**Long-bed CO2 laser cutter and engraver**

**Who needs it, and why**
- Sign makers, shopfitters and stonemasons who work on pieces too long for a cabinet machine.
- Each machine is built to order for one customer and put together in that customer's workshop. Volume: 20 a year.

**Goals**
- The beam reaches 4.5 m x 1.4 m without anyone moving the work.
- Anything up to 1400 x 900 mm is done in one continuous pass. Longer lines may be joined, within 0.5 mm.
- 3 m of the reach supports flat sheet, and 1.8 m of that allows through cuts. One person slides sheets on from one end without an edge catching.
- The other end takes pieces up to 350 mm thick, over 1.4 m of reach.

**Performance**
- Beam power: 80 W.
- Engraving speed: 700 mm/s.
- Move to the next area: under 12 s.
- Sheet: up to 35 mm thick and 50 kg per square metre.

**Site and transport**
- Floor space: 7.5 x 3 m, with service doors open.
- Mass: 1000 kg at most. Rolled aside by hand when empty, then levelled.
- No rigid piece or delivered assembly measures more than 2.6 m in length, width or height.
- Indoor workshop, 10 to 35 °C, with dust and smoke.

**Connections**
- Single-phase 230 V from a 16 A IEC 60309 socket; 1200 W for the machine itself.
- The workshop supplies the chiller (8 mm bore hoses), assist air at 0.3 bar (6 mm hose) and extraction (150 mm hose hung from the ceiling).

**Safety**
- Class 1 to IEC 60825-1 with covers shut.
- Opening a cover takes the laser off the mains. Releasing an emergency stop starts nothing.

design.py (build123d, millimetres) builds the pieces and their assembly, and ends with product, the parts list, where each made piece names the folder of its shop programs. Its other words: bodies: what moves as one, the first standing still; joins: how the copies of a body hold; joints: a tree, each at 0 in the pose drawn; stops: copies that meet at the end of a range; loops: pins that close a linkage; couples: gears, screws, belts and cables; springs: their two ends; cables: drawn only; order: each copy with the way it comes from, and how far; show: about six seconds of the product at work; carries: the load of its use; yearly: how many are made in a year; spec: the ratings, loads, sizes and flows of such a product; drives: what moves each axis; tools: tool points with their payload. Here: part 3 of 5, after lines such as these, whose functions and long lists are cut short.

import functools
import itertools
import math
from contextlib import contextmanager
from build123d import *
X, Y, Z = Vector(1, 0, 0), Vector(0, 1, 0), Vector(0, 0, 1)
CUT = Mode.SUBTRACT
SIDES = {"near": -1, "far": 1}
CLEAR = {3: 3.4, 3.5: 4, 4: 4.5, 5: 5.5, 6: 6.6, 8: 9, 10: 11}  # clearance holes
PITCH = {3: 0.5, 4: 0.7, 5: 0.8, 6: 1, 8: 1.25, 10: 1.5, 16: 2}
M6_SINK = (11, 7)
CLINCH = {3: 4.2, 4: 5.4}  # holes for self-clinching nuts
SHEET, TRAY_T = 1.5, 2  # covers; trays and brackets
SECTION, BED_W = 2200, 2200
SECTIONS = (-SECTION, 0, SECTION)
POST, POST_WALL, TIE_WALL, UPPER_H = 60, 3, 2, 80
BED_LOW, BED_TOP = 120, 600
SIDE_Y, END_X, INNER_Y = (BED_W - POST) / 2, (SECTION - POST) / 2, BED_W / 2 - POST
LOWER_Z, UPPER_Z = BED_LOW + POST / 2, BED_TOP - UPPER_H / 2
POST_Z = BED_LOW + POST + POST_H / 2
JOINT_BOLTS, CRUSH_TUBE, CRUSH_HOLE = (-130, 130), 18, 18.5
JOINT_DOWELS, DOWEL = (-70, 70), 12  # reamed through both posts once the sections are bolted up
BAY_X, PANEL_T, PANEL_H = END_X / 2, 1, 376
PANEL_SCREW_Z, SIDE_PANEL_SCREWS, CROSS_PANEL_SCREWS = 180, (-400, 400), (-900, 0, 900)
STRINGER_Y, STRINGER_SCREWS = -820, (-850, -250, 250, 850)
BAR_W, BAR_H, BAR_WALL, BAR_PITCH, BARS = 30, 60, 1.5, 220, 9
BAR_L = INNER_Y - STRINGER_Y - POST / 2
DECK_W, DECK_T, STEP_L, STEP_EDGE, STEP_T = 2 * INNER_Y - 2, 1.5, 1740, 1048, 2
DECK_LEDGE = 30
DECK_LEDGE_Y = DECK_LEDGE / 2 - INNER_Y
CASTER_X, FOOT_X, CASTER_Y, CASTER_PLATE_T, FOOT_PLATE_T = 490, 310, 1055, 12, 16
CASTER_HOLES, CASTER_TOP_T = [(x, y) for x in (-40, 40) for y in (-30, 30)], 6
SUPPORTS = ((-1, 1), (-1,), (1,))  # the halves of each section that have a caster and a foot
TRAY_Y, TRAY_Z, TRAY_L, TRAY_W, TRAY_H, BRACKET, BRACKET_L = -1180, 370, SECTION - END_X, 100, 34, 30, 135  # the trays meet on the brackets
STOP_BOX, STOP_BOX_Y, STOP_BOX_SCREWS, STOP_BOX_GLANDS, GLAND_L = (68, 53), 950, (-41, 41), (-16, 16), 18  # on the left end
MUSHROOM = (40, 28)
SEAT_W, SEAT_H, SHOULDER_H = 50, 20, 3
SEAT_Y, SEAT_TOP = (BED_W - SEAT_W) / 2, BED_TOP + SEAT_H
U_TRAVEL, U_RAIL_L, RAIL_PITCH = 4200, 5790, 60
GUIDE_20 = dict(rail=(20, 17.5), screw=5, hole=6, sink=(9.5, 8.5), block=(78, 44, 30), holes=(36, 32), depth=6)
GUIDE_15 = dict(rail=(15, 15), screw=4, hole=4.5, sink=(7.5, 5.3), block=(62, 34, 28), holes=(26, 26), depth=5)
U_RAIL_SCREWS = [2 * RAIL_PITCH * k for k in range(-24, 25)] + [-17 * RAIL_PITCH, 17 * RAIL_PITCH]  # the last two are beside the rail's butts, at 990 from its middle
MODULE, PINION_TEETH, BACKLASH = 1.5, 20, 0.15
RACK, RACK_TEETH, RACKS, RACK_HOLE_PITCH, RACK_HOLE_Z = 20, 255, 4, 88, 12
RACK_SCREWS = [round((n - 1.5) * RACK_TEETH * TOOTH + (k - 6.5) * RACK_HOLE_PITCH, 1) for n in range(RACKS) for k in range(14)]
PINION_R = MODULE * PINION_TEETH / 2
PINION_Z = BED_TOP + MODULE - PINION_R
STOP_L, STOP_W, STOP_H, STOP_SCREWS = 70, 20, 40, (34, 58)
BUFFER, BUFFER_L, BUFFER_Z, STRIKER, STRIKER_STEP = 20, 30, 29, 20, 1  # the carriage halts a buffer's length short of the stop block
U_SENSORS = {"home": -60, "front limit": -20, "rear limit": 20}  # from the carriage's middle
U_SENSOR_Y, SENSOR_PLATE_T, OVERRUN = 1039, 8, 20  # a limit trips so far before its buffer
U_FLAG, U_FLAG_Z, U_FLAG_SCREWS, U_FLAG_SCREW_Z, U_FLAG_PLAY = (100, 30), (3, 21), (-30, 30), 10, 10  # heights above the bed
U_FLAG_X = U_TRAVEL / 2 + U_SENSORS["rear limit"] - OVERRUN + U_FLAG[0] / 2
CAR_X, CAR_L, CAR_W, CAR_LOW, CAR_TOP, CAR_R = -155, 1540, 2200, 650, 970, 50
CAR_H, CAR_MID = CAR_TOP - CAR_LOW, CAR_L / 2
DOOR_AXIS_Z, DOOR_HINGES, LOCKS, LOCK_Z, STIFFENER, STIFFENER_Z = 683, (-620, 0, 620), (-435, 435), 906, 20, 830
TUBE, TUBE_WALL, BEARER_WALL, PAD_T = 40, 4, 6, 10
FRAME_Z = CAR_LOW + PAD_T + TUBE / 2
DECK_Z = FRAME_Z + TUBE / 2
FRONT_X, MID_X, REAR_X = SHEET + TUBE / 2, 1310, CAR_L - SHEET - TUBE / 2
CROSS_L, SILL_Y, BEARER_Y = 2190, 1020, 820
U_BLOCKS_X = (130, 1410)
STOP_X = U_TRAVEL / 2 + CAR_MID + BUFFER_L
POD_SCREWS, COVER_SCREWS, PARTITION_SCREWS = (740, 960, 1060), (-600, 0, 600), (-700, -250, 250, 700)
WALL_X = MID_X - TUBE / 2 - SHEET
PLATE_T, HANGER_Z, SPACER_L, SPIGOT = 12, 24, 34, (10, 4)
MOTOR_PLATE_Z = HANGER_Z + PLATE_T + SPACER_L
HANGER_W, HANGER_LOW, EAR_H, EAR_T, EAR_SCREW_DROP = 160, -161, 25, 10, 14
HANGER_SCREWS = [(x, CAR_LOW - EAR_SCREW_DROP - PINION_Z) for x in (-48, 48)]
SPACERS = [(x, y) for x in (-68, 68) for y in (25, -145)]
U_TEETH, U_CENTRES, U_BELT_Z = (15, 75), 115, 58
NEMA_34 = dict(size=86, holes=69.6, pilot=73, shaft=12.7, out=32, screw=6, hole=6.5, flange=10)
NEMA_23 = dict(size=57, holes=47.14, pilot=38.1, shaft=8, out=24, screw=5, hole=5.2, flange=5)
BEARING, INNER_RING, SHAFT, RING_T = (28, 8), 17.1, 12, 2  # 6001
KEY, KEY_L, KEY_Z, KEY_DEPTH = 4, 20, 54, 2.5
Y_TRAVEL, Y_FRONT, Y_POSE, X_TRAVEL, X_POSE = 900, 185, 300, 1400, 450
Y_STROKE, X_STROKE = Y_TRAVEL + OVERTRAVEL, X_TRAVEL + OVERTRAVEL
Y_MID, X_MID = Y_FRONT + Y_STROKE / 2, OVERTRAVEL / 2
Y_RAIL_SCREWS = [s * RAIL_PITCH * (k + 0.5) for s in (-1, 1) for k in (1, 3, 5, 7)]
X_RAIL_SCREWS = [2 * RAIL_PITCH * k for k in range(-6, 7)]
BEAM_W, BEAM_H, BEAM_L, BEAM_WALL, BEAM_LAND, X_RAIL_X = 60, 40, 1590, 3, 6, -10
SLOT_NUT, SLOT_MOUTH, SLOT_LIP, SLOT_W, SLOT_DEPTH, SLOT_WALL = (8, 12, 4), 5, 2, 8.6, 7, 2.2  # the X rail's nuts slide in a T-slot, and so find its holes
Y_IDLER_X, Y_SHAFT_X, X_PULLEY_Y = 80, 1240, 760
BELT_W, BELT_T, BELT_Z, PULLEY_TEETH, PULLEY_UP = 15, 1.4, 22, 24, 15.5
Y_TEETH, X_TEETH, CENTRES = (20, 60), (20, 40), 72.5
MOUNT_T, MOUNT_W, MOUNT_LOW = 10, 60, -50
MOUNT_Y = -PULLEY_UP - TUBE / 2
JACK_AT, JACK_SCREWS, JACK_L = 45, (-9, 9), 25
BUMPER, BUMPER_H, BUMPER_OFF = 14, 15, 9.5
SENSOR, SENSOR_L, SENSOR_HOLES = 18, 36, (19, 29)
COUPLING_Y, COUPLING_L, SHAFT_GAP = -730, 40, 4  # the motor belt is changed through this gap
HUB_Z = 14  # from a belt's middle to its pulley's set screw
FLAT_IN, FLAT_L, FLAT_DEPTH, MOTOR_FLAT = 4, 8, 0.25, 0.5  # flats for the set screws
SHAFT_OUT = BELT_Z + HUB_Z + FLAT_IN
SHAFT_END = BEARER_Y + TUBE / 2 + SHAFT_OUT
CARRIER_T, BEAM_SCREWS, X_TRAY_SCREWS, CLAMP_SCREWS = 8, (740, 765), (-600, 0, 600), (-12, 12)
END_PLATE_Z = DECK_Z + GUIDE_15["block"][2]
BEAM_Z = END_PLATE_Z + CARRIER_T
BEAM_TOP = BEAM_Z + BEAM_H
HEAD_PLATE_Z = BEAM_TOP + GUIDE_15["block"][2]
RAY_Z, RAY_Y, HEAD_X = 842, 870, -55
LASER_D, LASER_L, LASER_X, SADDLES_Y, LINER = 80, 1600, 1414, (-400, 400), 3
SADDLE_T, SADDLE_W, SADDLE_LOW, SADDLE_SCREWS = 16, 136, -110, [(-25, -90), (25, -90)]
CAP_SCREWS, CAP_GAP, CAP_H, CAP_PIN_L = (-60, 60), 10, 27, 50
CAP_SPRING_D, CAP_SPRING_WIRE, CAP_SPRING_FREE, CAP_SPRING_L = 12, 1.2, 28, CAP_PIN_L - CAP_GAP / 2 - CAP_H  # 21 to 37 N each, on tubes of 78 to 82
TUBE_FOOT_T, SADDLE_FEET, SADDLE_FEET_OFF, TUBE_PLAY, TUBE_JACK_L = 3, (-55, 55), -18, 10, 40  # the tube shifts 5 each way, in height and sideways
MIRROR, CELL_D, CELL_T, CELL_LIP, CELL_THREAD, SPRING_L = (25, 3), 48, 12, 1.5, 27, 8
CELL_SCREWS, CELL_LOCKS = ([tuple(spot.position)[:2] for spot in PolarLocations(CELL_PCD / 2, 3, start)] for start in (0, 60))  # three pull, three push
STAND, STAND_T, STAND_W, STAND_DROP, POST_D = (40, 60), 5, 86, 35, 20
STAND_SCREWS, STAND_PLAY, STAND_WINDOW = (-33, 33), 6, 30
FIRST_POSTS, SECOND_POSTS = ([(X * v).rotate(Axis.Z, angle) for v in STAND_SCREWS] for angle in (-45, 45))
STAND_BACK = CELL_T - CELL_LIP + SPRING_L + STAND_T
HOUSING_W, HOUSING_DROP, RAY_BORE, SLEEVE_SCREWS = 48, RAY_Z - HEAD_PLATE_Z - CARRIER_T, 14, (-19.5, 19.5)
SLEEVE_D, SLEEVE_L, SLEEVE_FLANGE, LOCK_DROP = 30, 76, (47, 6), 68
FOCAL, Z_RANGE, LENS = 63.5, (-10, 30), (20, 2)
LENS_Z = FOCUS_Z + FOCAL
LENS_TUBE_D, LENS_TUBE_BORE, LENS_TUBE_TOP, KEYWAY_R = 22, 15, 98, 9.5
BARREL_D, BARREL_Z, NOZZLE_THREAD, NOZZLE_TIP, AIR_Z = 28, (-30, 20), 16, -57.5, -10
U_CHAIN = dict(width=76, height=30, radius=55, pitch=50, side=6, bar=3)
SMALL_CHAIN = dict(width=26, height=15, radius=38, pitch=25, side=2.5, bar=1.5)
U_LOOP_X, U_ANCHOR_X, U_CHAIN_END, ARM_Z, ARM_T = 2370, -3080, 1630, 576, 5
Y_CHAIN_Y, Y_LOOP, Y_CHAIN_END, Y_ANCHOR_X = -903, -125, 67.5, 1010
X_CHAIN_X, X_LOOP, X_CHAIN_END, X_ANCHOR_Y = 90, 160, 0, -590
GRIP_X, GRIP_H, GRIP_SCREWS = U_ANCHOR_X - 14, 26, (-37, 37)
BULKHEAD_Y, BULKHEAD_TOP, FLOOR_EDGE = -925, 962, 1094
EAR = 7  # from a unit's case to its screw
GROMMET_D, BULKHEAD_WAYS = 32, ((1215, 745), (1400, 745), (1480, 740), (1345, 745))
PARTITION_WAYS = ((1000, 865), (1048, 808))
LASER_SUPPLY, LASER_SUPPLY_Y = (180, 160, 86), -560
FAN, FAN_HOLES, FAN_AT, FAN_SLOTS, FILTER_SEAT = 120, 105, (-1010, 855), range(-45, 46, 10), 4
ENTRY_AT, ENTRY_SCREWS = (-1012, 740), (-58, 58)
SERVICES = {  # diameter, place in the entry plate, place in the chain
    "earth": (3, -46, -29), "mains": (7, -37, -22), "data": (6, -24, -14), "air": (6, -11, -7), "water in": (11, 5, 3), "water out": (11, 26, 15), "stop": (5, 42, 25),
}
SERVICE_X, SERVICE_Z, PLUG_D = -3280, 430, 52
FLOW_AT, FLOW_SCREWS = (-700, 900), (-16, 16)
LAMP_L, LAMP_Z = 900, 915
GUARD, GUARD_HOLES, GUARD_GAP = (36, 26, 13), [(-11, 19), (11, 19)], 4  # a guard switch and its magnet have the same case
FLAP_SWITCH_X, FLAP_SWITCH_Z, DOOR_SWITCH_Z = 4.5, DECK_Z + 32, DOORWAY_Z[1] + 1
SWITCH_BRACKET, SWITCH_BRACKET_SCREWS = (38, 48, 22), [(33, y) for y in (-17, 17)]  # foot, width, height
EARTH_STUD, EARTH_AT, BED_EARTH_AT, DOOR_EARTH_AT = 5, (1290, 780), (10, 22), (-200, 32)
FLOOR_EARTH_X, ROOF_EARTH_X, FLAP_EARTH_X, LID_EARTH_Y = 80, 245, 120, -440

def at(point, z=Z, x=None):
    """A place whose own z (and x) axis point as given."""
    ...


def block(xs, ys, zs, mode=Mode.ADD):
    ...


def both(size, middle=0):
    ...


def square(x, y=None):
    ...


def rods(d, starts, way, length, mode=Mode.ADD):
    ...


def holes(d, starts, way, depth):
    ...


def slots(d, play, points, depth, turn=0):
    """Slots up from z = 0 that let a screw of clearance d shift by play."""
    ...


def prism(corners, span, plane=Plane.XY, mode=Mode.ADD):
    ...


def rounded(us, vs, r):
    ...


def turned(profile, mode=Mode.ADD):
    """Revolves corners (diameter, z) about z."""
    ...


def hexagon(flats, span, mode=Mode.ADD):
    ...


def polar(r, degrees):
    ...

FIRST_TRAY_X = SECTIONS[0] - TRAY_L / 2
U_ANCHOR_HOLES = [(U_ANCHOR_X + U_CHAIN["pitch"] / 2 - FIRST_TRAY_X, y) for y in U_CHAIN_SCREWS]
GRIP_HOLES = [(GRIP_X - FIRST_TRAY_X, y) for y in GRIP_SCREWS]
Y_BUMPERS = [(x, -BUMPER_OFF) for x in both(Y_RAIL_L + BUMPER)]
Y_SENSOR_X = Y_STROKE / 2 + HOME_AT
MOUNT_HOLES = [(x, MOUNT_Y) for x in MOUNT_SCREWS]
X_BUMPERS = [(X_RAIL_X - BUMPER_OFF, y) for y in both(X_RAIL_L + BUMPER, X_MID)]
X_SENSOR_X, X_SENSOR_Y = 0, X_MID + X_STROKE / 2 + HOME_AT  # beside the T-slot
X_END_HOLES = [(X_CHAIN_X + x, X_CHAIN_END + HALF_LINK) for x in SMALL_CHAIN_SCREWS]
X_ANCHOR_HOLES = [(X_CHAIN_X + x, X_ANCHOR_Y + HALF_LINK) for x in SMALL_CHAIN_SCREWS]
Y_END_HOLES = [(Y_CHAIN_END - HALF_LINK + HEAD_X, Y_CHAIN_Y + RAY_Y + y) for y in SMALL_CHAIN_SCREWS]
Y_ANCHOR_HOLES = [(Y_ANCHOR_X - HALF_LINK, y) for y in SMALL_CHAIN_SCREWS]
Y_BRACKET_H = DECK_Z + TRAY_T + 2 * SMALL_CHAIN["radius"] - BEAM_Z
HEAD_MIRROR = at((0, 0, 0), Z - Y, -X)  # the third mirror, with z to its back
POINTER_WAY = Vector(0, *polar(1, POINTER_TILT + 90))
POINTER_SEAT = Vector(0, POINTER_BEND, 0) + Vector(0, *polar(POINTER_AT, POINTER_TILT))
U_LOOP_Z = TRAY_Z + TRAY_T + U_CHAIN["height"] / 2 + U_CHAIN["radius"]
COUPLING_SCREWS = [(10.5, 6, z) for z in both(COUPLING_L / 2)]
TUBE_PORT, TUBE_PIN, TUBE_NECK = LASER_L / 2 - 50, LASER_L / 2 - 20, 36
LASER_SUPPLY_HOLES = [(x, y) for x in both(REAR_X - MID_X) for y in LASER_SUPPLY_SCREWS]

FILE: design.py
def make_stop_box():
    """A stop button in its case, with two glands below and a tapped entry on the +x side."""
    (w, deep), (head, high) = STOP_BOX, MUSHROOM
    with BuildPart() as p:
        prism(rounded(both(w), both(w), 6), (0, deep))
        prism(rounded(both(2 * STOP_BOX_SCREWS[1] + 12), both(16), 3), (0, 3))
        turned([(0, deep), (18, deep), (18, deep + high / 2), (head, deep + high / 2), (head, deep + high - 2), (head - 6, deep + high), (0, deep + high)])
        rods(15, [(x, -w / 2, deep / 2) for x in STOP_BOX_GLANDS], -Y, GLAND_L)
        holes(16, [(w / 2, 0, deep / 2)], -X, 12)
        holes(CLEAR[3.5], [(x, 0) for x in STOP_BOX_SCREWS], Z, 3)
    return p.part


def make_gate_socket():
    """With the link plug that closes the stop loop until a gate switch or a further stop is plugged in."""
    with BuildPart() as p:
        turned([(0, -8), (16, -8), (16, 4), (12, 4), (12, 8), (15, 8), (15, 30), (0, 30)])
        hexagon(19, (0, 4))
    return p.part


def make_fan_filter():
    with BuildPart() as p:
        prism(rounded(both(FAN + 4), both(FAN + 4), 5), (0, 10))
        slots(7, FAN - 38, [(0, v) for v in FAN_SLOTS], 10)
        holes(CLEAR[4], square(FAN_HOLES), Z, FILTER_SEAT)
        holes(10, [(*s, FILTER_SEAT) for s in square(FAN_HOLES)], Z, 10)
    return p.part


def make_fan():
    with BuildPart() as p:
        prism(rounded(both(FAN), both(FAN), 4), (0, 25))
        holes(FAN - 4, [(0, 0)], Z, 25)
        rods(44, [(0, 0)], Z, 25)
        with Locations((0, 0, 23.5)):
            Box(FAN, 4, 3)
            Box(4, FAN, 3)
        with Locations(*[Rot(0, 0, a) * Pos(37, 0, 11) * Rot(40, 0, 0) for a in range(0, 360, 72)]):
            Box(36, 26, 1.2)
        holes(CLEAR[4], square(FAN_HOLES), Z, 25)
    return p.part


def make_entry_plate():
    with BuildPart() as p:
        prism(rounded(both(130), both(32), 5), (0, 8))
        for d, x, _ in SERVICES.values():
            holes(d + 0.4, [(x, 0)], Z, 8)
        holes(CLEAR[3.5], [(x, 0) for x in ENTRY_SCREWS], Z, 8)
    return p.part


def make_cord_grip():
    with BuildPart() as p:
        prism(rounded(both(16), both(86), 3), (0, GRIP_H))
        for d, _, y in SERVICES.values():
            holes(d, [(-8, y, U_CHAIN["height"] / 2)], X, 16)
        holes(CLEAR[4], [(0, y) for y in GRIP_SCREWS], Z, GRIP_H)
    return p.part


def make_grommet():
    d = GROMMET_D
    with BuildPart() as p:
        turned([(d - 4, -1.5), (d + 1.5, -1.5), (d + 1.5, 0), (d, 0), (d, TRAY_T), (d + 5, TRAY_T), (d + 5, TRAY_T + 2), (d - 4, TRAY_T + 2)])
    return p.part


def make_earth_lug():
    with BuildPart() as p:
        rods(10, [(0, 0)], Z, 1)
        block((-18, 0), both(4), (0, 1))
        rods(5, [(-18, 0, 3)], X, 9)
        holes(3, [(-18, 0, 3)], X, 9)
        holes(5.3, [(0, 0)], Z, 1)
    return p.part


def make_mains_plug():  # IEC 60309, 16 A
    with BuildPart() as p:
        turned([(0, 0), (22, 0), (26, 20), (PLUG_D, 45), (PLUG_D, 90), (43.5, 90), (43.5, 126), (39, 126), (39, 90), (0, 90)])
        rods(5, [(*polar(8.75, a), 90) for a in (30, 150, 270)], Z, 34)
    return p.part


def make_flow_switch():
    with BuildPart() as p:
        block(both(46), both(26), (0, 30))
        block(both(46), (-28, 0), (0, 3))
        rods(8, [(-40, 0, 18)], X, 80)
        holes(6, [(-40, 0, 18)], X, 80)
        holes(CLEAR[3.5], [(x, -22) for x in FLOW_SCREWS], Z, 3)
    return p.part


def make_lamp():
    with BuildPart() as p:
        prism([(-11, 0), (11, 0), (11, 18, 8), (-11, 18, 8)], both(LAMP_L), Plane.YZ)
        block(both(LAMP_L + 4 * EAR), both(16), (0, 2))
        holes(CLEAR[3.5], [(x, 0) for x in both(LAMP_L + 2 * EAR)], Z, 2)
    return p.part


# ---------------------------------------------------------------- standard parts

HEX_FLATS = {3: 5.5, 4: 7, 5: 8, 6: 10, 8: 13, 10: 16, 16: 24, 22: 27}
HEX_HEAD = {5: 3.5, 8: 5.3, 10: 6.4}


def make_cap_screw(d, length):
    with BuildPart() as p:
        rods(d, [(0, 0)], -Z, length)
        rods({3: 5.5, 4: 7, 5: 8.5, 6: 10, 8: 13}[d], [(0, 0)], Z, d)
        hexagon({3: 2.5, 4: 3, 5: 4, 6: 5, 8: 6}[d], (0.45 * d, d), CUT)
    return p.part


def make_button_screw(d, length):
    with BuildPart() as p:
        turned([(0, -length), (d, -length), (d, 0), (1.9 * d, 0), (1.75 * d, 0.22 * d), (0.8 * d, 0.55 * d), (0, 0.55 * d)])
        hexagon(0.6 * d, (0.15 * d, d), CUT)
    return p.part


def make_tapping_screw(d, length):
    with BuildPart() as p:
        turned([(0, -length), (0.2 * d, -length), (d, 0.8 * d - length), (d, 0), (6.6, 0), (6.6, 1.7), (4.5, 2.9), (3, 2.9), (0, 1)])
    return p.part


def make_bolt(d, length):
    with BuildPart() as p:
        rods(d, [(0, 0)], -Z, length)
        hexagon(HEX_FLATS[d], (0, HEX_HEAD[d]))
    return p.part


def make_set_screw(d, length):
    with BuildPart() as p:
        rods(d, [(0, 0)], -Z, length)
        hexagon(d / 2, (-2, 0), CUT)
    return p.part


def make_thumb_screw(d, length):
    with BuildPart() as p:
        rods(d, [(0, 0)], -Z, length)
        rods(4 * d, [(0, 0)], Z, d - 0.5)
    return p.part


def make_shoulder_screw(length):
    """Its origin is the shoulder's end."""
    with BuildPart() as p:
        turned([(0, -9.5), (6, -9.5), (6, 0), (8, 0), (8, length), (13, length), (13, length + 5.5), (0, length + 5.5)])
        hexagon(4, (length + 2, length + 6), CUT)
    return p.part


def make_clinch_nut(d, outside, high):
    with BuildPart() as p:
        turned([(d, -0.9), (CLINCH[d], -0.9), (CLINCH[d], 0), (outside, 0), (outside, high), (d, high)])
    return p.part


def make_lock_nut(d, flats_high, high):
    with BuildPart() as p:
        hexagon(HEX_FLATS[d], (0, flats_high))
        turned([(0, flats_high), (0.94 * HEX_FLATS[d], flats_high), (0.8 * HEX_FLATS[d], high), (0, high)])
        holes(d, [(0, 0)], Z, high)
    return p.part


def make_slot_nut():
    with BuildPart() as p:
        prism(rounded(both(SLOT_NUT[0]), both(SLOT_NUT[1]), 1), (0, SLOT_NUT[2]))
        holes(GUIDE_15["screw"], [(0, 0)], Z, SLOT_NUT[2])
    return p.part


def make_nut(d, high):
    with BuildPart() as p:
        hexagon(HEX_FLATS[d], (0, high))
        holes(d, [(0, 0)], Z, high)
    return p.part


# ---------------------------------------------------------------- where each copy goes, in the order of assembly

PLACES, BODIES, JOINS, STEPS = {}, {"bed": []}, [], [[]]
JOINTS, COUPLES, STOPS, LOOPS, SPRINGS, MOTORS = [], [], [], [], [], {}
JOINT_POSTS, BUFFERS = {}, {}

CAR = Pos(CAR_X, 0, 0)
BEAM = CAR * Pos(Y_FRONT + Y_POSE, 0, 0)
HEAD = BEAM * Pos(0, X_POSE, 0)
LENS_AT = HEAD * Pos(HEAD_X, 0, LENS_Z)
LASER = CAR * at((LASER_X, 0, RAY_Z), Y, -X)
BULKHEAD = CAR * at((0, BULKHEAD_Y - TRAY_T, 0), -Y, X)
REAR_FACE = CAR * at((CAR_L, 0, 0), X, Y)
FLIP = Rot(0, 180, 0)


def xyz(v):
    return [round(c, 4) + 0.0 for c in Vector(v)]


def axis(place, way=Z):
    return xyz((place * Pos(way)).position - place.position)


def facing(point, out):
    """A place on an upright face: z out of it, y up."""
    return at(point, out, Z.cross(out))


def half_turn(side):
    """Takes the near side's places to the given side."""
    return Rot(0, 0, 90 + 90 * side)


def copy_of(name, body, place):
    PLACES.setdefault(name, []).append(place)
    BODIES.setdefault(body, []).append(f"{name}-{len(PLACES[name])}")
    return BODIES[body][-1]


def put(name, body, places, way=None, travel=120, join=None):
    """Copies that come from way (their own z if left out; a word if they are laid in place). join: (kind, copies that each is joined to)."""
    places = [places] if isinstance(places, Location) else places
    copies, steps = [copy_of(name, body, place) for place in places], {}
    for copy, place in zip(copies, places):
        steps.setdefault(way if isinstance(way, str) else tuple(axis(place) if way is None else xyz(way)), []).append(copy)
        JOINS.extend([copy, other, join[0]] for other in (join or ())[1:])
    STEPS[-1].extend({"put": some, **({"in_place": w} if isinstance(w, str) else {"from": w, "travel": travel})} for w, some in steps.items())
    return copies[0] if len(copies) == 1 else copies


def put_by(name, body, places, *moves, join=None):
    """Copies that come in by several moves, given from their place outward."""
    copies = [copy_of(name, body, place) for place in places]
    JOINS.extend([copy, other, join[0]] for copy in copies for other in (join or ())[1:])
    STEPS[-1].append({"put": copies, "path": [xyz(move) for move in moves]})


def put_unit(parts, place, way=None, travel=120):
    """The fixed and the moving part of one bought unit."""
    copies = [copy_of(name, body, place) for name, body in parts.items()]
    STEPS[-1].append({"put": copies, **({"in_place": way} if isinstance(way, str) else {"from": axis(place) if way is None else xyz(way), "travel": travel})})
    return copies


def screws(name, body, frame, points, z=None, out=Z):
    """Fasteners whose heads bear at points of frame (at height z, for flat points)."""
    places = [frame * at(p if z is None else (*p, z), out) for p in points]
    length = float(name.rpartition("x")[2]) if "x" in name.split()[-1] else 15
    return put(name, body, places, travel=length + 12)


@contextmanager
def aside(name, way, travel):
    """What is put inside is built on the bench, and then goes in as one."""
    STEPS.append([])
    yield
    steps = STEPS.pop()
    STEPS[-1] += [{"group": name, "steps": steps}, {"put": ["@" + name], "from": xyz(way), "travel": travel}]


def clinched(name, body, place, d, points, z, way=Z):
    """A sheet piece that comes with its nuts pressed in from below."""
    with aside(f"{name} with nuts", way, 120):
        sheet = put(name, body, place)
        put(f"Clinch nut M{d}", body, [place * at((*p, z), -Z) for p in points], travel=15, join=("press", sheet))
    return sheet


def earth_point(body, sheet, place, t, stud="Earth stud"):
    """A flush stud in a sheet of thickness t, with a lug that points to -x of place; the coat is masked under its washer."""
    put(stud, body, place * Pos(0, 0, -t), axis(place, -Z), 15, ("press", sheet))
    for z, name in enumerate(("Lock washer", "Earth lug", "Nut M5")):
        put(name, body, place * Pos(0, 0, z), travel=20)


def on_studs(name, body, sheet, place, stud):
    """A guard switch or magnet on two flush studs, on the inside of a cover or on a bracket."""
    put(stud, body, [place * Pos(*h, -SHEET) for h in GUARD_HOLES], axis(place, -Z), 25, ("press", sheet))
    put(name, body, place, travel=25)
    screws("Nut M4", body, place, GUARD_HOLES, GUARD[2])


def coil_springs(name, body, places, length, way=None):
    for place in places:
        ends = [[body, xyz((place * Pos(0, 0, z)).position)] for z in (0, length)]
        SPRINGS.append({"copy": put(name, body, place, way, 30), "from": ends[0], "to": ends[1]})


def joint(name, kind, on, moves, place, way=Z, **more):
    JOINTS.append({"name": name, "type": kind, "on": on, "moves": moves, "at": xyz(place.position), "axis": axis(place, way), **more})


def stop(name, value, *between):
    STOPS.append({"joint": name, "at": value, "between": between})


def door_frame(side):
    return CAR * facing((CAR_MID, side * CAR_W / 2, DOOR_AXIS_Z), side * Y)


MAIN_EARTH, BED_EARTH = BULKHEAD * Pos(*EARTH_AT), Pos(SERVICE_X, TRAY_Y, TRAY_Z + TRAY_T) * at((TRAY_T, *BED_EARTH_AT), X, Y)
DOOR_EARTHS = {side: (CAR * Pos(CAR_MID + side * FLOOR_EARTH_X, side * SIDE_Y, DECK_Z + TRAY_T) * half_turn(side), door_frame(side) * Pos(*DOOR_EARTH_AT) * FLIP) for side in SIDES.values()}
FLAP_EARTHS = [CAR * at((x, LID_EARTH_Y, CAR_TOP - SHEET), -Z, Y) for x in (ROOF_EARTH_X, FLAP_EARTH_X)]

U_RANGE = [u - CAR_X - CAR_MID for u in both(U_TRAVEL)]
Y_RANGE = [-Y_POSE, Y_STROKE - Y_POSE]
X_RANGE = [x - X_POSE for x in both(X_STROKE, X_MID)]
joint("U", "slide", "bed", "carriage", CAR * Pos(CAR_MID, 0, CAR_LOW), X, range=U_RANGE)
joint("Y", "slide", "carriage", "beam", BEAM * Pos(0, 0, END_PLATE_Z), X, range=Y_RANGE)
joint("X", "slide", "beam", "head", HEAD * Pos(X_RAIL_X, 0, HEAD_PLATE_Z), Y, range=X_RANGE)


def post(middle, x, side, member):
    """Where two sections meet, a post has its sleeves welded in."""
    place = Pos(middle + x, side * SIDE_Y, POST_Z)
    if not x or abs(middle + x) > SECTION:
        return put("Post", "bed", place * half_turn(side), join=("weld", member))
    place *= Rot(0, 0, 0 if x > 0 else 180)
    upright = put("Joint post", "bed", place, join=("weld", member))
    put("Crush sleeve", "bed", [place * Pos(-POST_WALL, 0, z) for z in JOINT_BOLTS], axis(place, -X), join=("weld", upright))
    JOINT_POSTS.setdefault((math.copysign(SECTION / 2, middle + x), side), []).append(upright)
    return upright

def bed_section(n):
    s, sunk = Pos(SECTIONS[n], 0, 0), DECK_T if n == 2 else 0  # the deck lies flush with the open bars
    sides = [s * half_turn(side) for side in SIDES.values()]
    lower = put("Lower member", "bed", [f * Pos(0, -SIDE_Y, LOWER_Z) for f in sides])
    tie = lambda x, z: s * Pos(x, 0, z) * Rot(0, 0, 90 if x > 0 else -90)
    put("Lower tie", "bed", [tie(x, LOWER_Z) for x in ((-END_X, 0, END_X) if n else (-END_X, END_X))], join=("weld", *lower))  # in the well, thick pieces stand on the floor
    posts = [[post(SECTIONS[n], x, side, member) for x in (-END_X, 0, END_X)] for side, member in zip(SIDES.values(), lower)]
    upper = [put("Upper member", "bed", f * Pos(0, -SIDE_Y, UPPER_Z), join=("weld", *row)) for f, row in zip(sides, posts)]
    ties = put("Upper tie", "bed", [tie(x, UPPER_Z - sunk) for x in (-END_X, END_X)], join=("weld", *upper))
    stringer = put("Stringer", "bed", s * Pos(0, STRINGER_Y, BED_TOP - sunk - POST / 2), join=("weld", *ties))
    if n:
        bars = [s * Pos((k - BARS // 2) * BAR_PITCH, INNER_Y - BAR_L / 2, BED_TOP - sunk - BAR_H / 2) * Rot(0, 0, 90) for k in range(BARS)]
        rungs = put("Cross bar", "bed", bars, join=("weld", stringer, upper[1]))
        if not sunk:  # a ramp on each edge that a sheet from the deck meets
            for rung, x in zip((ties[0], *rungs), (POST - SECTION / 2, *(bar.position.X + BAR_W / 2 for bar in bars))):
                put("Sheet ramp", "bed", Pos(x, INNER_Y - BAR_L / 2, BED_TOP), join=("weld", rung))
    if sunk:
        put("Deck ledge", "bed", s * Pos(0, DECK_LEDGE_Y, BED_TOP - sunk - DECK_LEDGE / 2), join=("weld", upper[0], *ties))
    seats = ("Left seat", "Middle seat", "Right seat")
    for f, name, member in zip(sides, (seats[n], seats[2 - n]), upper):
        put(name, "bed", f * Pos(0, -SEAT_Y, BED_TOP), join=("weld", member))
    casters, feet = [], []
    for side, member in zip(SIDES.values(), lower):
        for half in SUPPORTS[n]:
            casters.append(s * Pos(half * CASTER_X, side * CASTER_Y))
            feet.append(s * Pos(half * FOOT_X, side * SIDE_Y))
            put("Caster plate", "bed", casters[-1] * Pos(0, 0, BED_LOW - CASTER_PLATE_T), -Z, join=("weld", member))
            put("Foot plate", "bed", feet[-1] * Pos(0, 0, BED_LOW - FOOT_PLATE_T), -Z, join=("weld", member))
    stations = list(zip((-END_X, 0, END_X), posts[0]))[1 if n else 0:]
    brackets = {x: put("Tray bracket", "bed", s * facing((x, -BED_W / 2, TRAY_Z - BRACKET / 2), -Y), join=("weld", upright)) for x, upright in stations}
    place = s * Pos(-TRAY_L / 2, TRAY_Y, TRAY_Z)
    tray = put("Chain tray", "bed", place) if n else clinched("Chain tray", "bed", place, 4, U_ANCHOR_HOLES + GRIP_HOLES, 0)
    JOINS.extend([tray, bracket, "weld"] for x, bracket in brackets.items() if x <= 0)
    put("Short chain tray", "bed", s * Pos(END_X / 2, TRAY_Y, TRAY_Z), join=("weld", tray, brackets[0], brackets[END_X]))
    if not n:
        earth_point("bed", put("Service plate", "bed", Pos(SERVICE_X, TRAY_Y, TRAY_Z + TRAY_T), join=("weld", "Chain tray-1")), BED_EARTH, TRAY_T)
    for x, bracket in brackets.items():
        put("Bracket plug", "bed", s * facing((x, -BED_W / 2 - BRACKET_L, TRAY_Z - BRACKET / 2), -Y), join=("press", bracket))
    for caster in casters:
        put_unit({"Caster fork": "bed", "Caster wheel": "bed"}, caster, -Z)
        screws("Hex bolt M8x16", "bed", caster, CASTER_HOLES, BED_LOW - CASTER_PLATE_T - CASTER_TOP_T, -Z)
    for k, foot in enumerate(feet):
        with aside(f"foot {n + 1}.{k + 1}", -Z, 80):
            put("Levelling foot", "bed", foot)
            put("Nut M16", "bed", foot * Pos(0, 0, BED_LOW - FOOT_PLATE_T) * FLIP, Z)
    for f in sides:
        for x in (-BAY_X, BAY_X):
            panel = f * facing((x, -INNER_Y, POST_Z), Y)
            put("Side panel", "bed", panel, travel=100)
            screws("Button screw M3x6", "bed", panel, [(u, v) for u in SIDE_PANEL_SCREWS for v in both(2 * PANEL_SCREW_Z)], PANEL_T)
    for name, end in ((("End panel", -1), ("Well panel", 1)), (), (("End panel", 1),))[n]:
        panel = s * facing((end * (SECTION / 2 - POST), 0, POST_Z), -end * X)
        put(name, "bed", panel, travel=60)
        screws("Tapping screw 3.5x9.5", "bed", panel, [(u, v) for u in CROSS_PANEL_SCREWS for v in (-PANEL_SCREW_Z, PANEL_SCREW_Z - sunk)], PANEL_T)
    if n != 1:
        for name, z in (("Upper plug", UPPER_Z), ("Lower plug", LOWER_Z)):
            for side, member in zip(SIDES.values(), upper if z == UPPER_Z else lower):
                put(name, "bed", s * facing(((n - 1) * SECTION / 2, side * SIDE_Y, z), (n - 1) * X), join=("press", member))
    top = s * Pos(0, STRINGER_Y, BED_TOP)
    if n == 0:
        put("Step plate", "bed", top)
        screws("Tapping screw 3.5x9.5", "bed", top, [(x, 0) for x in STRINGER_SCREWS[:3]], STEP_T)
    if n == 2:
        put("Deck sheet", "bed", [s * Pos(x, 0, BED_TOP - DECK_T) for x in both(SECTION / 2)])
        screws("Tapping screw 3.5x9.5", "bed", s, [(x, DECK_LEDGE_Y) for x in STRINGER_SCREWS], BED_TOP)


PLUG = at((SERVICE_X + 60, TRAY_Y + SERVICES["mains"][1], PLUG_D / 2), X)
STOP_BOXES = [facing((SECTIONS[0] - SECTION / 2, y, UPPER_Z), -X) for y in both(2 * STOP_BOX_Y)]


def bed():
    for n in range(len(SECTIONS)):
        with aside(f"bed section {n + 1}", X, 300):
            bed_section(n)
    for (x, side), uprights in JOINT_POSTS.items():
        for name, out, above in (("Washer M10", -X, 0), ("Hex bolt M10x150", -X, 2), ("Washer M10", X, 0), ("Nut M10", X, 2)):
            put_by(name, "bed", [at(Vector(x, side * SIDE_Y, POST_Z + z) + out * (POST + POST_WALL + above), out) for z in JOINT_BOLTS], out * 170, side * Y * 300)
        put_by("Dowel 12x120", "bed", [at((x - POST, side * SIDE_Y, POST_Z + z), X) for z in JOINT_DOWELS], -X * 170, side * Y * 300, join=("press", *uprights))
    for place in STOP_BOXES:
        put("Stop box", "bed", place)
        screws("Tapping screw 3.5x9.5", "bed", place, [(x, 0) for x in STOP_BOX_SCREWS], 3)
        put("Gate socket", "bed", place * at((STOP_BOX[0] / 2, 0, STOP_BOX[1] / 2), X), travel=30)
    inlet = facing((SERVICE_X, TRAY_Y, SERVICE_Z), -X) * Rot(0, 0, 180)
    put("Entry plate", "bed", inlet)
    screws("Tapping screw 3.5x13", "bed", inlet, [(x, 0) for x in ENTRY_SCREWS], 8)
    put("Mains plug", "bed", PLUG, -Y)
    for side in SIDES.values():
        rail, rack = Pos(0, side * SIDE_Y, SEAT_TOP), half_turn(side) * Pos(0, -BED_W / 2, BED_TOP)
        put("U rail", "bed", rail)
        screws("Cap screw M5x25", "bed", rail, [(x, 0) for x in U_RAIL_SCREWS], GUIDE_20["rail"][1] - GUIDE_20["sink"][1])
        put("Rack", "bed", rack, side * Y)
        screws("Cap screw M6x20", "bed", rack, [(x, M6_SINK[1] - RACK, RACK_HOLE_Z) for x in RACK_SCREWS], out=-Y)
        for end, x in zip((-1, 1), U_BLOCKS_X):
            put("U block", "carriage", CAR * rail * Pos(x, 0, 0), end * X, 3400)
            place = rail * at((end * STOP_X, 0, 0), Z, end * X)
            with aside(f"stop {len(PLACES['U block'])}", Z, 60):
                put("Stop block", "bed", place)
                BUFFERS[end, side] = put("Buffer", "bed", place * at((0, 0, BUFFER_Z), -X))
            screws("Cap screw M6x45", "bed", place, [(u, 0) for u in STOP_SCREWS], STOP_H - M6_SINK[1])
        for end in (-1, 1) if side < 0 else (-1,):
            place = facing((end * U_FLAG_X, side * (BED_W / 2 - SEAT_W), BED_TOP), -side * Y)
            put("U flag", "bed", place)
            screws("Button screw M4x8", "bed", place, [(u, U_FLAG_SCREW_Z) for u in U_FLAG_SCREWS], TRAY_T)


def drive_frame(side):
    return CAR * facing((CAR_MID, side * BED_W / 2, PINION_Z), side * Y)


FLAP_SWITCH = CAR * at((FLAP_SWITCH_X, 0, FLAP_SWITCH_Z), X, -Y)


def door_switch(side):
    return door_frame(side) * Pos(0, DOOR_SWITCH_Z - DOOR_AXIS_Z, -SHEET) * FLIP


def chassis():
    c, tube = "carriage", lambda x, y: CAR * Pos(x, y, FRAME_Z)
    pads = {side: [CAR * Pos(x, side * SIDE_Y, CAR_LOW) * half_turn(side) for x in U_BLOCKS_X] for side in SIDES.values()}
    with aside("chassis", Z, 200):
        ends = put("Front tube", c, tube(FRONT_X, 0)), put("Rear tube", c, tube(REAR_X, 0))
        sills = put("Sill", c, [tube(CAR_MID, side * SILL_Y) for side in SIDES.values()], join=("weld", *ends))
        middle = put("Middle tube", c, tube(MID_X, 0), join=("weld", *sills))
        put("Short bearer", c, [tube(LASER_X, y + SADDLE_FEET_OFF) for y in SADDLES_Y], join=("weld", middle, ends[1]))
        put("Mirror bearer", c, CAR * Pos(LASER_X, RAY_Y, DECK_Z), join=("weld", middle, ends[1]))
        put("Bay floor", c, CAR * Pos(0, 0, DECK_Z - TUBE), -Z, join=("weld", middle, ends[1]))
        for (name, side), sill in zip(SIDES.items(), sills):
            put(f"{name.title()} bearer", c, tube(Y_MID, side * BEARER_Y), join=("weld", ends[0], middle))
            put("Block pad", c, pads[side], -Z, join=("weld", sill))
            pad = put("Drive pad", c, CAR * Pos(CAR_MID, side * BED_W / 2, CAR_LOW) * half_turn(side), -Z, join=("weld", sill))
            put("Drive ear", c, drive_frame(side) * Pos(0, HANGER_SCREWS[0][1], HANGER_Z - EAR_T), -Z, join=("weld", pad))
            put("Sensor plate", c, CAR * at((CAR_MID, side * U_SENSOR_Y, CAR_LOW), -Z, side * X), -Z, join=("weld", pad))
            for end, cross, value in zip((-1, 1), ends, U_RANGE):
                striker = put("Striker", c, CAR * at((CAR_MID + end * CAR_MID, side * SIDE_Y, CAR_LOW), Z, -end * X), -Z, join=("weld", cross))
                stop("U", value, striker, BUFFERS[end, side])
        # Each side has its own home sensor, so that homing squares the carriage; both limits are on the near side
        for side, x in [(-1, x) for x in U_SENSORS.values()] + [(1, U_SENSORS["home"])]:
            sensor(c, CAR * at((CAR_MID + x, side * U_SENSOR_Y, CAR_LOW - SENSOR_PLATE_T), -Z, -side * Y))
    for pad in pads[-1] + pads[1]:
        for name, above in (("Washer M5", 0), ("Cap screw M5x16", 1)):
            screws(name, c, pad, square(*GUIDE_20["holes"]), PAD_T + above)
    with aside("flap switch", Z, 60):
        on_studs("Guard switch", c, put("Switch bracket", c, CAR * Pos(0, 0, DECK_Z)), FLAP_SWITCH, "Bracket stud")
    screws("Button screw M4x8", c, CAR, SWITCH_BRACKET_SCREWS, DECK_Z + SHEET)


def sensor(body, place):
    put("Sensor", body, place, travel=30)
    screws("Button screw M3x25", body, place, [(x, 0) for x in SENSOR_HOLES], SENSOR)


def bearing(body, turning, place, plate):
    outer, inner = put_unit({"Bearing outer ring": body, "Bearing inner ring": turning}, place, travel=30)
    JOINS.append([outer, plate, "press"])
    return inner


def pulley(name, body, place, bore, way=None, flat=FLAT_DEPTH):
    wheel = put(name, body, place, way, 60)
    screws("Set screw M4x5", body, place, [(0, bore / 2 - flat + 5, HUB_Z)], out=Y)
    screws("Set screw M4x5", body, place, [(-bore / 2 - 5, 0, HUB_Z)], out=-X)
    return wheel


def motor(axis_name, rotor, body, flange, belt_z, seat, roll=0):
    """A stepper with its small pulley, screwed to the back of a plate."""
    size, name = (NEMA_34, "Pulley 15T") if axis_name == "U" else (NEMA_23, "Pulley 20T")
    with aside(rotor, axis(flange, -Z), 60):
        parts = put_unit({f"{axis_name} motor": body, f"{axis_name} rotor": rotor}, flange * Rot(0, 0, roll))
        wheel = pulley(name, rotor, flange * Rot(0, 0, roll) * Pos(0, 0, belt_z) * FLIP, size["shaft"], axis(flange), MOTOR_FLAT)
    screws(f"Cap screw M{size['screw']}x25", body, flange, square(size["holes"]), seat)
    screws(f"Lock nut M{size['screw']}", body, flange, square(size["holes"]), -size["flange"], -Z)
    joint(rotor, "hinge", body, rotor, flange)
    MOTORS.setdefault(axis_name, parts)
    return wheel


def belted(follows, drive, follower, driver, belt):
    COUPLES.append({"follows": follows, "drive": drive, "between": [follower, driver], "belt": belt})


def u_drive(name, side):
    c, turning, rotor, d = "carriage", f"{name} pinion", f"{name} U rotor", drive_frame(side)
    spindle, inside = d * Rot(0, 0, 180 / PINION_TEETH), HANGER_Z + PLATE_T
    joint(turning, "hinge", c, turning, d)
    with aside(f"{name} U drive", side * Y, 200):
        hanger = put("Hanger", c, d * Pos(0, 0, HANGER_Z))
        ring = bearing(c, turning, d * Pos(0, 0, inside - BEARING[1]), hanger)
        pinion = put("Pinion shaft", turning, spindle, -side * Y, join=("press", ring))
        put("Distance ring", turning, d * Pos(0, 0, inside))
        put("Key", turning, spindle * at((SHAFT / 2 - KEY_DEPTH, 0, KEY_Z), X, Z), travel=20)
        big = pulley("Pulley 75T", turning, spindle * Pos(0, 0, U_BELT_Z) * Rot(180, 0, 0), SHAFT, side * Y, 0)
        put("Distance ring", turning, d * Pos(0, 0, MOTOR_PLATE_Z - RING_T))
        _, ring = put_unit({"Bearing outer ring": c, "Bearing inner ring": turning}, d * Pos(0, 0, MOTOR_PLATE_Z), travel=30)
        JOINS.append([pinion, ring, "press"])
        put("Spacer", c, [d * Pos(*s, inside) for s in SPACERS])
        with aside(f"{name} motor plate", side * Y, 80):
            put("U motor plate", c, d * Pos(0, 0, MOTOR_PLATE_Z))
            small = motor("U", rotor, c, d * Pos(0, -U_CENTRES, MOTOR_PLATE_Z + PLATE_T) * FLIP, MOTOR_PLATE_Z + PLATE_T - U_BELT_Z, PLATE_T - M6_SINK[1], 90 - 90 * side)
            belt = put("U belt", c, d * Pos(0, 0, U_BELT_Z) * Rot(0, 0, 180), "wound")  # it slides onto the big pulley with the plate
        for fastener, above in (("Washer M6", 0), ("Cap screw M6x60", 1.6)):
            screws(fastener, c, d, SPACERS, MOTOR_PLATE_Z + PLATE_T + above)
    screws("Washer M8", c, d, HANGER_SCREWS, inside)
    screws("Cap screw M8x25", c, d, HANGER_SCREWS, inside + 1.6)
    COUPLES.append({"follows": turning, "drive": "U", "ratio": -side * math.degrees(1 / PINION_R), "between": [pinion, f"Rack-{(side + 3) // 2}"]})
    belted(rotor, turning, small, big, belt)


def bearing_plate(name, body, turning, face):
    """A plate with its bearing pressed in on the bench; gives the inner ring."""
    with aside(f"{name.lower()} {len(PLACES.get(name, ())) + 1}", axis(face), 40):
        return bearing(body, turning, face * Pos(0, 0, MOUNT_T - BEARING[1]), put(name, body, face))


def plate_screws(body, *faces):
    for face in faces:
        screws("Cap screw M5x16", body, face, MOUNT_HOLES, MOUNT_T)


def shaft_pulley(name, turning, face):
    put("Distance ring", turning, face * Pos(0, 0, MOUNT_T), travel=70)
    return pulley(name, turning, face * Pos(0, 0, BELT_Z), SHAFT)


def reduction(name, body, outer, inner, shaft_name, big_name):
    """A shaft in two bearings across a bearer or the beam, belted to its motor; gives the shaft and its 24-tooth pulley."""
    turning = f"{name} shaft"
    joint(turning, "hinge", body, turning, outer)
    rings = bearing_plate("Bearing plate", body, turning, outer), bearing_plate("Motor plate", body, turning, inner)
    spindle = put(shaft_name, turning, outer * Pos(0, 0, SHAFT_OUT) * FLIP, axis(outer), 160, ("glue", *rings))
    plate_screws(body, outer, inner)  # tightened once the shaft has brought both bearings into line
    wheel, big = shaft_pulley("Pulley 24T", turning, outer), shaft_pulley(big_name, turning, inner)
    small = motor(name, f"{name} rotor", body, inner * Pos(0, CENTRES), BELT_Z, MOUNT_T, 90)
    belted(f"{name} rotor", turning, small, big, put(f"{name} motor belt", body, inner * Pos(0, 0, BELT_Z), "wound"))
    return spindle, wheel


def idler(name, body, face, toward):
    """An idler on its slotted plate; toward: the way, along the face's x, to the driving pulley."""
    put("Idler plate", body, face, travel=40)
    plate_screws(body, face)
    wheel = put("Idler", name, face * Pos(0, 0, BELT_Z), travel=40)
    put("Shoulder screw 8x25", body, face * Pos(0, 0, MOUNT_T), travel=50)
    jack = face * Pos(toward * JACK_AT, MOUNT_Y)
    with aside(f"{name} jack", axis(face), 30):
        put("Jack block", body, jack)
        screws(f"Cap screw M5x{JACK_L}", body, face, [(toward * (MOUNT_W / 2 + JACK_L), MOUNT_Y, MOUNT_T / 2)], out=toward * X)
    screws("Cap screw M4x16", body, jack, [(0, y) for y in JACK_SCREWS], MOUNT_T)
    joint(name, "hinge", body, name, face)
    return wheel


def guide(name, body, moving, rail, rail_screws, offset, bumpers, span):
    """A 15 mm rail with its block, and a rubber bumper at each end."""
    put(f"{name} rail", body, rail)
    screws("Cap screw M4x16", body, rail, [(x, 0) for x in rail_screws], GUIDE_15["rail"][1] - GUIDE_15["sink"][1])
    slider = put(f"{name} block", moving, rail * Pos(offset, 0, 0), axis(rail, math.copysign(1, offset) * X), 420)
    for place, value in zip(bumpers, span):
        stop(name, value, slider, put("Bumper", body, place))
        screws("Button screw M5x20", body, place, [(0, 0)], BUMPER_H)


def block_screws(body, top, flagged):
    """Four screws down into a 15 mm block; two of them may hold a home flag."""
    points = square(*GUIDE_15["holes"])
    screws("Cap screw M4x12", body, top, points[:2] if flagged else points, 0)
    if flagged:
        put("Home flag", body, top)
        screws("Cap screw M4x14", body, top, points[2:], SHEET)


def belt_clamp(body, place):
    clamp = put("Belt clamp", body, place, axis(place, X), 60)
    screws("Cap screw M4x16", body, place, [(0, y) for y in CLAMP_SCREWS], CARRIER_T)
    return clamp


def y_axis():
    c, z = "carriage", DECK_Z + PULLEY_UP
    face = lambda x, side, out=1: CAR * facing((x, side * (BEARER_Y + out * TUBE / 2), z), side * out * Y)
    for side in SIDES.values():
        rail = CAR * Pos(Y_MID, side * BEARER_Y, DECK_Z)
        guide("Y", c, "beam", rail, Y_RAIL_SCREWS, Y_FRONT + Y_POSE - Y_MID, [rail * Pos(*b) for b in Y_BUMPERS], Y_RANGE)
    sensor(c, CAR * Pos(Y_MID + Y_SENSOR_X, -BEARER_Y, DECK_Z))
    stub, near = reduction("Y", c, face(Y_SHAFT_X, -1), face(Y_SHAFT_X, -1, -1), "Y stub shaft", "Pulley 60T")
    ring = bearing_plate("Bearing plate", c, "Y shaft", face(Y_SHAFT_X, 1))
    place = CAR * facing((Y_SHAFT_X, COUPLING_Y, z), Y)
    coupling = put("Coupling", "Y shaft", place, join=("clamp", stub))
    put("Y cross shaft", "Y shaft", CAR * facing((Y_SHAFT_X, SHAFT_END, z), -Y), Y, 1700, ("glue", ring))
    plate_screws(c, face(Y_SHAFT_X, 1))
    JOINS.append([coupling, "Y cross shaft-1", "clamp"])
    screws("Cap screw M4x12", "Y shaft", place, COUPLING_SCREWS, out=Y)
    wheels = {"near": near, "far": shaft_pulley("Pulley 24T", "Y shaft", face(Y_SHAFT_X, 1))}
    for name, side in SIDES.items():
        wheel = idler(f"{name} Y idler", c, face(Y_IDLER_X, side), -side)
        belted(f"{name} Y idler", "Y shaft", wheel, wheels[name], put("Y belt", c, face(Y_IDLER_X, side) * Pos(0, 0, BELT_Z) * Rot(0, 0, 90 * side), "threaded"))
    tray = CAR * Pos(0, Y_CHAIN_Y, DECK_Z)
    clinched("Y chain tray", c, tray, 3, Y_ANCHOR_HOLES, 0, Z / 10 - Y)
    screws("Button screw M4x8", c, tray, [(FRONT_X, 0), (MID_X, 0)], TRAY_T)
    return near


def mirror(name, body, place):
    """A cell with its mirror and ring; place is the mirror's face, with z to its back."""
    cell = place * Pos(0, 0, -CELL_LIP)
    with aside(f"{body} mirror", axis(place, Z if name == "Head cell" else -Z), 40):
        put(name, body, cell)
        put("Mirror", body, place)
        put("Mirror ring", body, cell)


def mirror_springs(body, place, z, way):
    coil_springs("Mirror spring", body, [place * Pos(*s, z) for s in CELL_SCREWS], SPRING_L, axis(place, way))


def standing_mirror(name, body, foot, offsets, back):
    screws("Set screw M8x20", body, foot, [(v.X, v.Y) for v in offsets], 20 - CARRIER_T)
    put(name, body, [foot * Pos(v) for v in offsets])
    place = at((foot.position.X, foot.position.Y, RAY_Z), back, Z)
    put("Mirror stand", body, place, Z)
    for fastener, above in (("Washer M6", 0), ("Cap screw M6x16", 1.6)):
        screws(fastener, body, place, [(STAND_T - STAND_DROP + above, y, 0) for y in STAND_SCREWS], out=X)
    mirror_springs(body, place, CELL_T - CELL_LIP, -Z)
    mirror("Mirror cell", body, place)
    screws("Thumb screw M3x20", body, place, CELL_SCREWS, STAND_BACK)
    screws("Set screw M3x16", body, place, CELL_LOCKS, CELL_T - CELL_LIP + 16)  # they bear on the cell, and lock it against the thumb screws


ELBOW = LENS_AT * at((-BARREL_D / 2, 0, AIR_Z), -X, Z)
POINTER = LENS_AT * Pos(0, 0, BARREL_Z[0] - TRAY_T) * at(POINTER_SEAT, POINTER_WAY, X)


def head():
    h, turn, under = "head", HEAD * Pos(HEAD_X, 0, RAY_Z), HEAD * Pos(HEAD_X, 0, HEAD_PLATE_Z)
    with aside("head", Z, 260):
        put("Head plate", h, HEAD * Pos(0, 0, HEAD_PLATE_Z))
        put("Mirror housing", h, turn)
        put("Focus sleeve", h, under, -Z)
        screws("Cap screw M4x20", h, under, [(x, 0) for x in SLEEVE_SCREWS], -SLEEVE_FLANGE[1], -Z)
        mirror_springs(h, turn * HEAD_MIRROR, -CELL_LIP - SPRING_L, Z)
        mirror("Head cell", h, turn * HEAD_MIRROR)
        screws("Thumb screw M3x25", h, turn * HEAD_MIRROR, CELL_SCREWS, CELL_T - CELL_LIP)
        screws("Set screw M3x20", h, turn * HEAD_MIRROR, CELL_LOCKS, CELL_T - CELL_LIP)
        with aside("lens tube", -Z, 80):
            put("Lens barrel", "lens", LENS_AT)
            put("Lens", "lens", LENS_AT)
            put("Lens ring", "lens", LENS_AT)
            tube = put("Lens tube", "lens", LENS_AT)
            put("Air elbow", "lens", ELBOW)
            with aside("pointer", -Z, 40):
                put("Pointer bracket", "lens", LENS_AT * Pos(0, 0, BARREL_Z[0] - TRAY_T))
                put("Pointer", "lens", POINTER * Pos(0, 0, TRAY_T), travel=12)
                put("Pointer nut", "lens", POINTER * FLIP)
            put("Nozzle", "lens", LENS_AT, -Z)
        pin = screws("Cap screw M4x5", h, under, [(0, SLEEVE_D / 2, -LOCK_DROP)], out=Y)  # tight on its head, its tip free in the keyway
        lock = under * at((0, 0.03 - LENS_TUBE_D / 2 - 10, -LOCK_DROP), -Y)
        thumb = put("Thumb screw M4x10", "focus screw", lock, travel=20)
    block_screws(h, HEAD * Pos(X_RAIL_X, 0, HEAD_PLATE_Z + CARRIER_T) * Rot(0, 0, 90), True)
    joint("focus lock", "screw", h, "focus screw", lock, range=[0, 6 * 360], pitch=PITCH[4], comes_out=True)
    joint("Z", "slide", h, "lens", LENS_AT, range=Z_RANGE, after={"focus lock": 180}, holds_by=[thumb, tube])
    for value in Z_RANGE:
        stop("Z", value, tube, pin)


def gantry(y_pulley):
    b, z = "beam", BEAM_TOP + PULLEY_UP
    face = lambda y, out=1: BEAM * facing((out * BEAM_W / 2, y, z), out * X)
    plates = [BEAM * Pos(0, side * BEARER_Y, END_PLATE_Z) * half_turn(-side) for side in SIDES.values()]
    with aside("beam", Z, 300):
        put("Beam", b, BEAM * Pos(0, 0, BEAM_Z + BEAM_H / 2))
        put("Slot nut", b, [BEAM * Pos(X_RAIL_X, X_MID + y, BEAM_TOP - SLOT_LIP - SLOT_NUT[2]) for y in X_RAIL_SCREWS], Y, BEAM_L)
        guide("X", b, "head", BEAM * Pos(X_RAIL_X, X_MID, BEAM_TOP) * Rot(0, 0, 90), X_RAIL_SCREWS, X_POSE - X_MID, [BEAM * Pos(*p, BEAM_TOP) for p in X_BUMPERS], X_RANGE)
        sensor(b, BEAM * at((X_SENSOR_X, X_SENSOR_Y, BEAM_TOP), Z, Y))
        _, wheel = reduction("X", b, face(-X_PULLEY_Y), face(-X_PULLEY_Y, -1), "X shaft", "Pulley 40T")
        free = idler("X idler", b, face(X_PULLEY_Y), -1)
        belt = put("X belt", b, face(X_PULLEY_Y) * Pos(0, 0, BELT_Z) * Rot(0, 0, 90), "threaded")
        put("End plate", b, plates, -Z)
        screws("Cap screw M5x16", b, BEAM, [(0, side * y) for side in SIDES.values() for y in BEAM_SCREWS], END_PLATE_Z, -Z)
        clinched("X chain tray", b, BEAM * Pos(0, 0, BEAM_Z), 3, X_ANCHOR_HOLES, -TRAY_T, -Z)
        screws("Button screw M5x10", b, BEAM, [(0, y) for y in X_TRAY_SCREWS], BEAM_Z - TRAY_T, -Z)
    for side in SIDES.values():
        block_screws(b, BEAM * Pos(0, side * BEARER_Y, BEAM_Z), side < 0)
    clamps = [belt_clamp(b, plate * Pos(0, TUBE / 2 + BELT_Z)) for plate in plates]
    bracket = BEAM * Pos(-HEAD_X, -RAY_Y, BEAM_Z)
    clinched("Y chain bracket", b, bracket, 3, Y_END_HOLES, Y_BRACKET_H - TRAY_T)
    screws("Button screw M8x10", b, bracket, [(0, 0)], TRAY_T)
    standing_mirror("Second post", b, BEAM * Pos(HEAD_X, RAY_Y, BEAM_Z), SECOND_POSTS, Y - X)
    head()
    belted("Y shaft", "Y", y_pulley, clamps[0], "Y belt-1")
    belted("X shaft", "X", wheel, belt_clamp("head", HEAD * Pos(BEAM_W / 2 + BELT_Z, 0, HEAD_PLATE_Z) * Rot(0, 0, 90)), belt)
    belted("X idler", "X shaft", free, wheel, belt)


SMALL_LOOP_UP = SMALL_CHAIN["height"] / 2 + SMALL_CHAIN["radius"]


def chains():
    c, bar = "carriage", SMALL_CHAIN["bar"]
    put_unit({"U chain run": "bed", "U chain loop": c}, Pos(U_LOOP_X, TRAY_Y, U_LOOP_Z), "threaded")
    screws("Button screw M4x8", "bed", Pos(FIRST_TRAY_X, TRAY_Y, TRAY_Z), U_ANCHOR_HOLES, TRAY_T + U_CHAIN["bar"])
    put("Cord grip", "bed", Pos(GRIP_X, TRAY_Y, TRAY_Z + TRAY_T))
    screws("Button screw M4x30", "bed", Pos(FIRST_TRAY_X, TRAY_Y, TRAY_Z), GRIP_HOLES, TRAY_T + GRIP_H)
    put_unit({"Y chain run": c, "Y chain loop": "beam"}, BEAM * Pos(Y_LOOP, Y_CHAIN_Y, DECK_Z + TRAY_T + SMALL_LOOP_UP) * Rot(0, 0, 180), "threaded")
    screws("Button screw M3x6", c, CAR * Pos(0, Y_CHAIN_Y, DECK_Z), Y_ANCHOR_HOLES, TRAY_T + bar)
    screws("Button screw M3x6", "beam", BEAM * Pos(-HEAD_X, -RAY_Y, BEAM_Z), Y_END_HOLES, Y_BRACKET_H + bar)
    put_unit({"X chain run": "beam", "X chain loop": "head"}, HEAD * Pos(X_CHAIN_X, X_LOOP, BEAM_Z + SMALL_LOOP_UP) * Rot(0, 0, 90), "threaded")
    screws("Button screw M3x6", "beam", BEAM, X_ANCHOR_HOLES, BEAM_Z + bar)
    screws("Button screw M3x6", "head", HEAD, X_END_HOLES, HEAD_PLATE_Z + CARRIER_T + bar)

def tube_bay():
    c, wall, duct = "carriage", CAR * Pos(WALL_X, 0, FRAME_Z), CAR * Pos(WALL_X + SHEET, 0, DECK_Z)
    with aside("partition", Z, 350):
        pan = put("Duct pan", c, duct)
        lid = put("Duct lid", c, duct, travel=220, join=("weld", pan))
        partition = put("Partition", c, wall, -X, join=("weld", pan, lid))
        put("Grommet", c, [CAR * at((WALL_X + TRAY_T, *w), -X) for w in PARTITION_WAYS], travel=20, join=("snap", partition))
        lamp, flow = CAR * facing((WALL_X, 0, LAMP_Z), -X), CAR * facing((WALL_X + SHEET, *FLOW_AT), X)
        put("Lamp", c, lamp)
        screws("Tapping screw 3.5x9.5", c, lamp, [(x, 0) for x in both(LAMP_L + 2 * EAR)], 2)
        put("Flow switch", c, flow)
        screws("Tapping screw 3.5x9.5", c, flow, [(x, -22) for x in FLOW_SCREWS], 3)
    screws("Button screw M4x8", c, wall, [(0, y, 0) for y in PARTITION_SCREWS], out=-X)
    supply = CAR * Pos((MID_X + REAR_X) / 2, LASER_SUPPLY_Y, DECK_Z)
    put("Laser supply", c, supply, X, 260)
    screws("Button screw M4x8", c, supply, LASER_SUPPLY_HOLES, 2)
    clamps = [LASER * Pos(0, 0, y) for y in SADDLES_Y]
    sole = DECK_Z + TUBE_FOOT_T - RAY_Z
    for k, clamp in enumerate(clamps):
        put("Tube foot", c, clamp, Z, 300)
        for name, above in (("Washer M5", 0), ("Cap screw M5x12", 1)):
            screws(name, c, clamp, [(x, sole + above, SADDLE_FEET_OFF) for x in SADDLE_FEET], out=Y)
        with aside(f"saddle {k + 1}", Z, 300):
            put("Tube saddle", c, clamp, Z)
            screws(f"Hex bolt M5x{TUBE_JACK_L}", c, clamp, [(0, sole + HEX_HEAD[5], 0)], out=-Y)  # it stands on its head, and sets the tube's height
        for name, above in (("Washer M6", 0), ("Cap screw M6x16", 1.6)):
            screws(name, c, clamp, SADDLE_SCREWS, SADDLE_T / 2 + TUBE_FOOT_T + above)
    with aside("laser tube", Z, 200):
        tube = put("Laser tube", c, LASER)
        liners = [put("Tube liner", c, clamp, side * Y, 450, ("clamp", tube)) for clamp, side in zip(clamps, SIDES.values())]
    put("Terminal boot", c, [LASER * at((0, TUBE_NECK / 2, z), Y) for z in (-TUBE_PIN, TUBE_PIN)], join=("press", tube))
    put("Hose clip", c, [LASER * at((0, TUBE_NECK / 2 + 4, z), Y) for z in (-TUBE_PORT, TUBE_PORT)] + [flow * at((way * 28, 0, 18), way * X) for way in (-1, 1)], travel=40)
    for clamp, liner in zip(clamps, liners):
        put("Tube cap", c, clamp, Z, join=("clamp", liner))
        coil_springs("Cap spring", c, [clamp * at((x, CAP_H, 0), Y) for x in CAP_SCREWS], CAP_SPRING_L)
        screws(f"Shoulder screw 8x{CAP_PIN_L}", c, clamp, [(x, -CAP_GAP / 2, 0) for x in CAP_SCREWS], out=Y)
    standing_mirror("First post", c, CAR * Pos(LASER_X, RAY_Y, DECK_Z), FIRST_POSTS, X + Y)


UNIT_PIECES = {"controller": "Controller", "X driver": "Small driver", "Y driver": "Small driver", "near U driver": "U driver", "far U driver": "U driver",
               "logic supply": "Logic supply", "motor supply": "Motor supply", "filter": "Mains filter"}
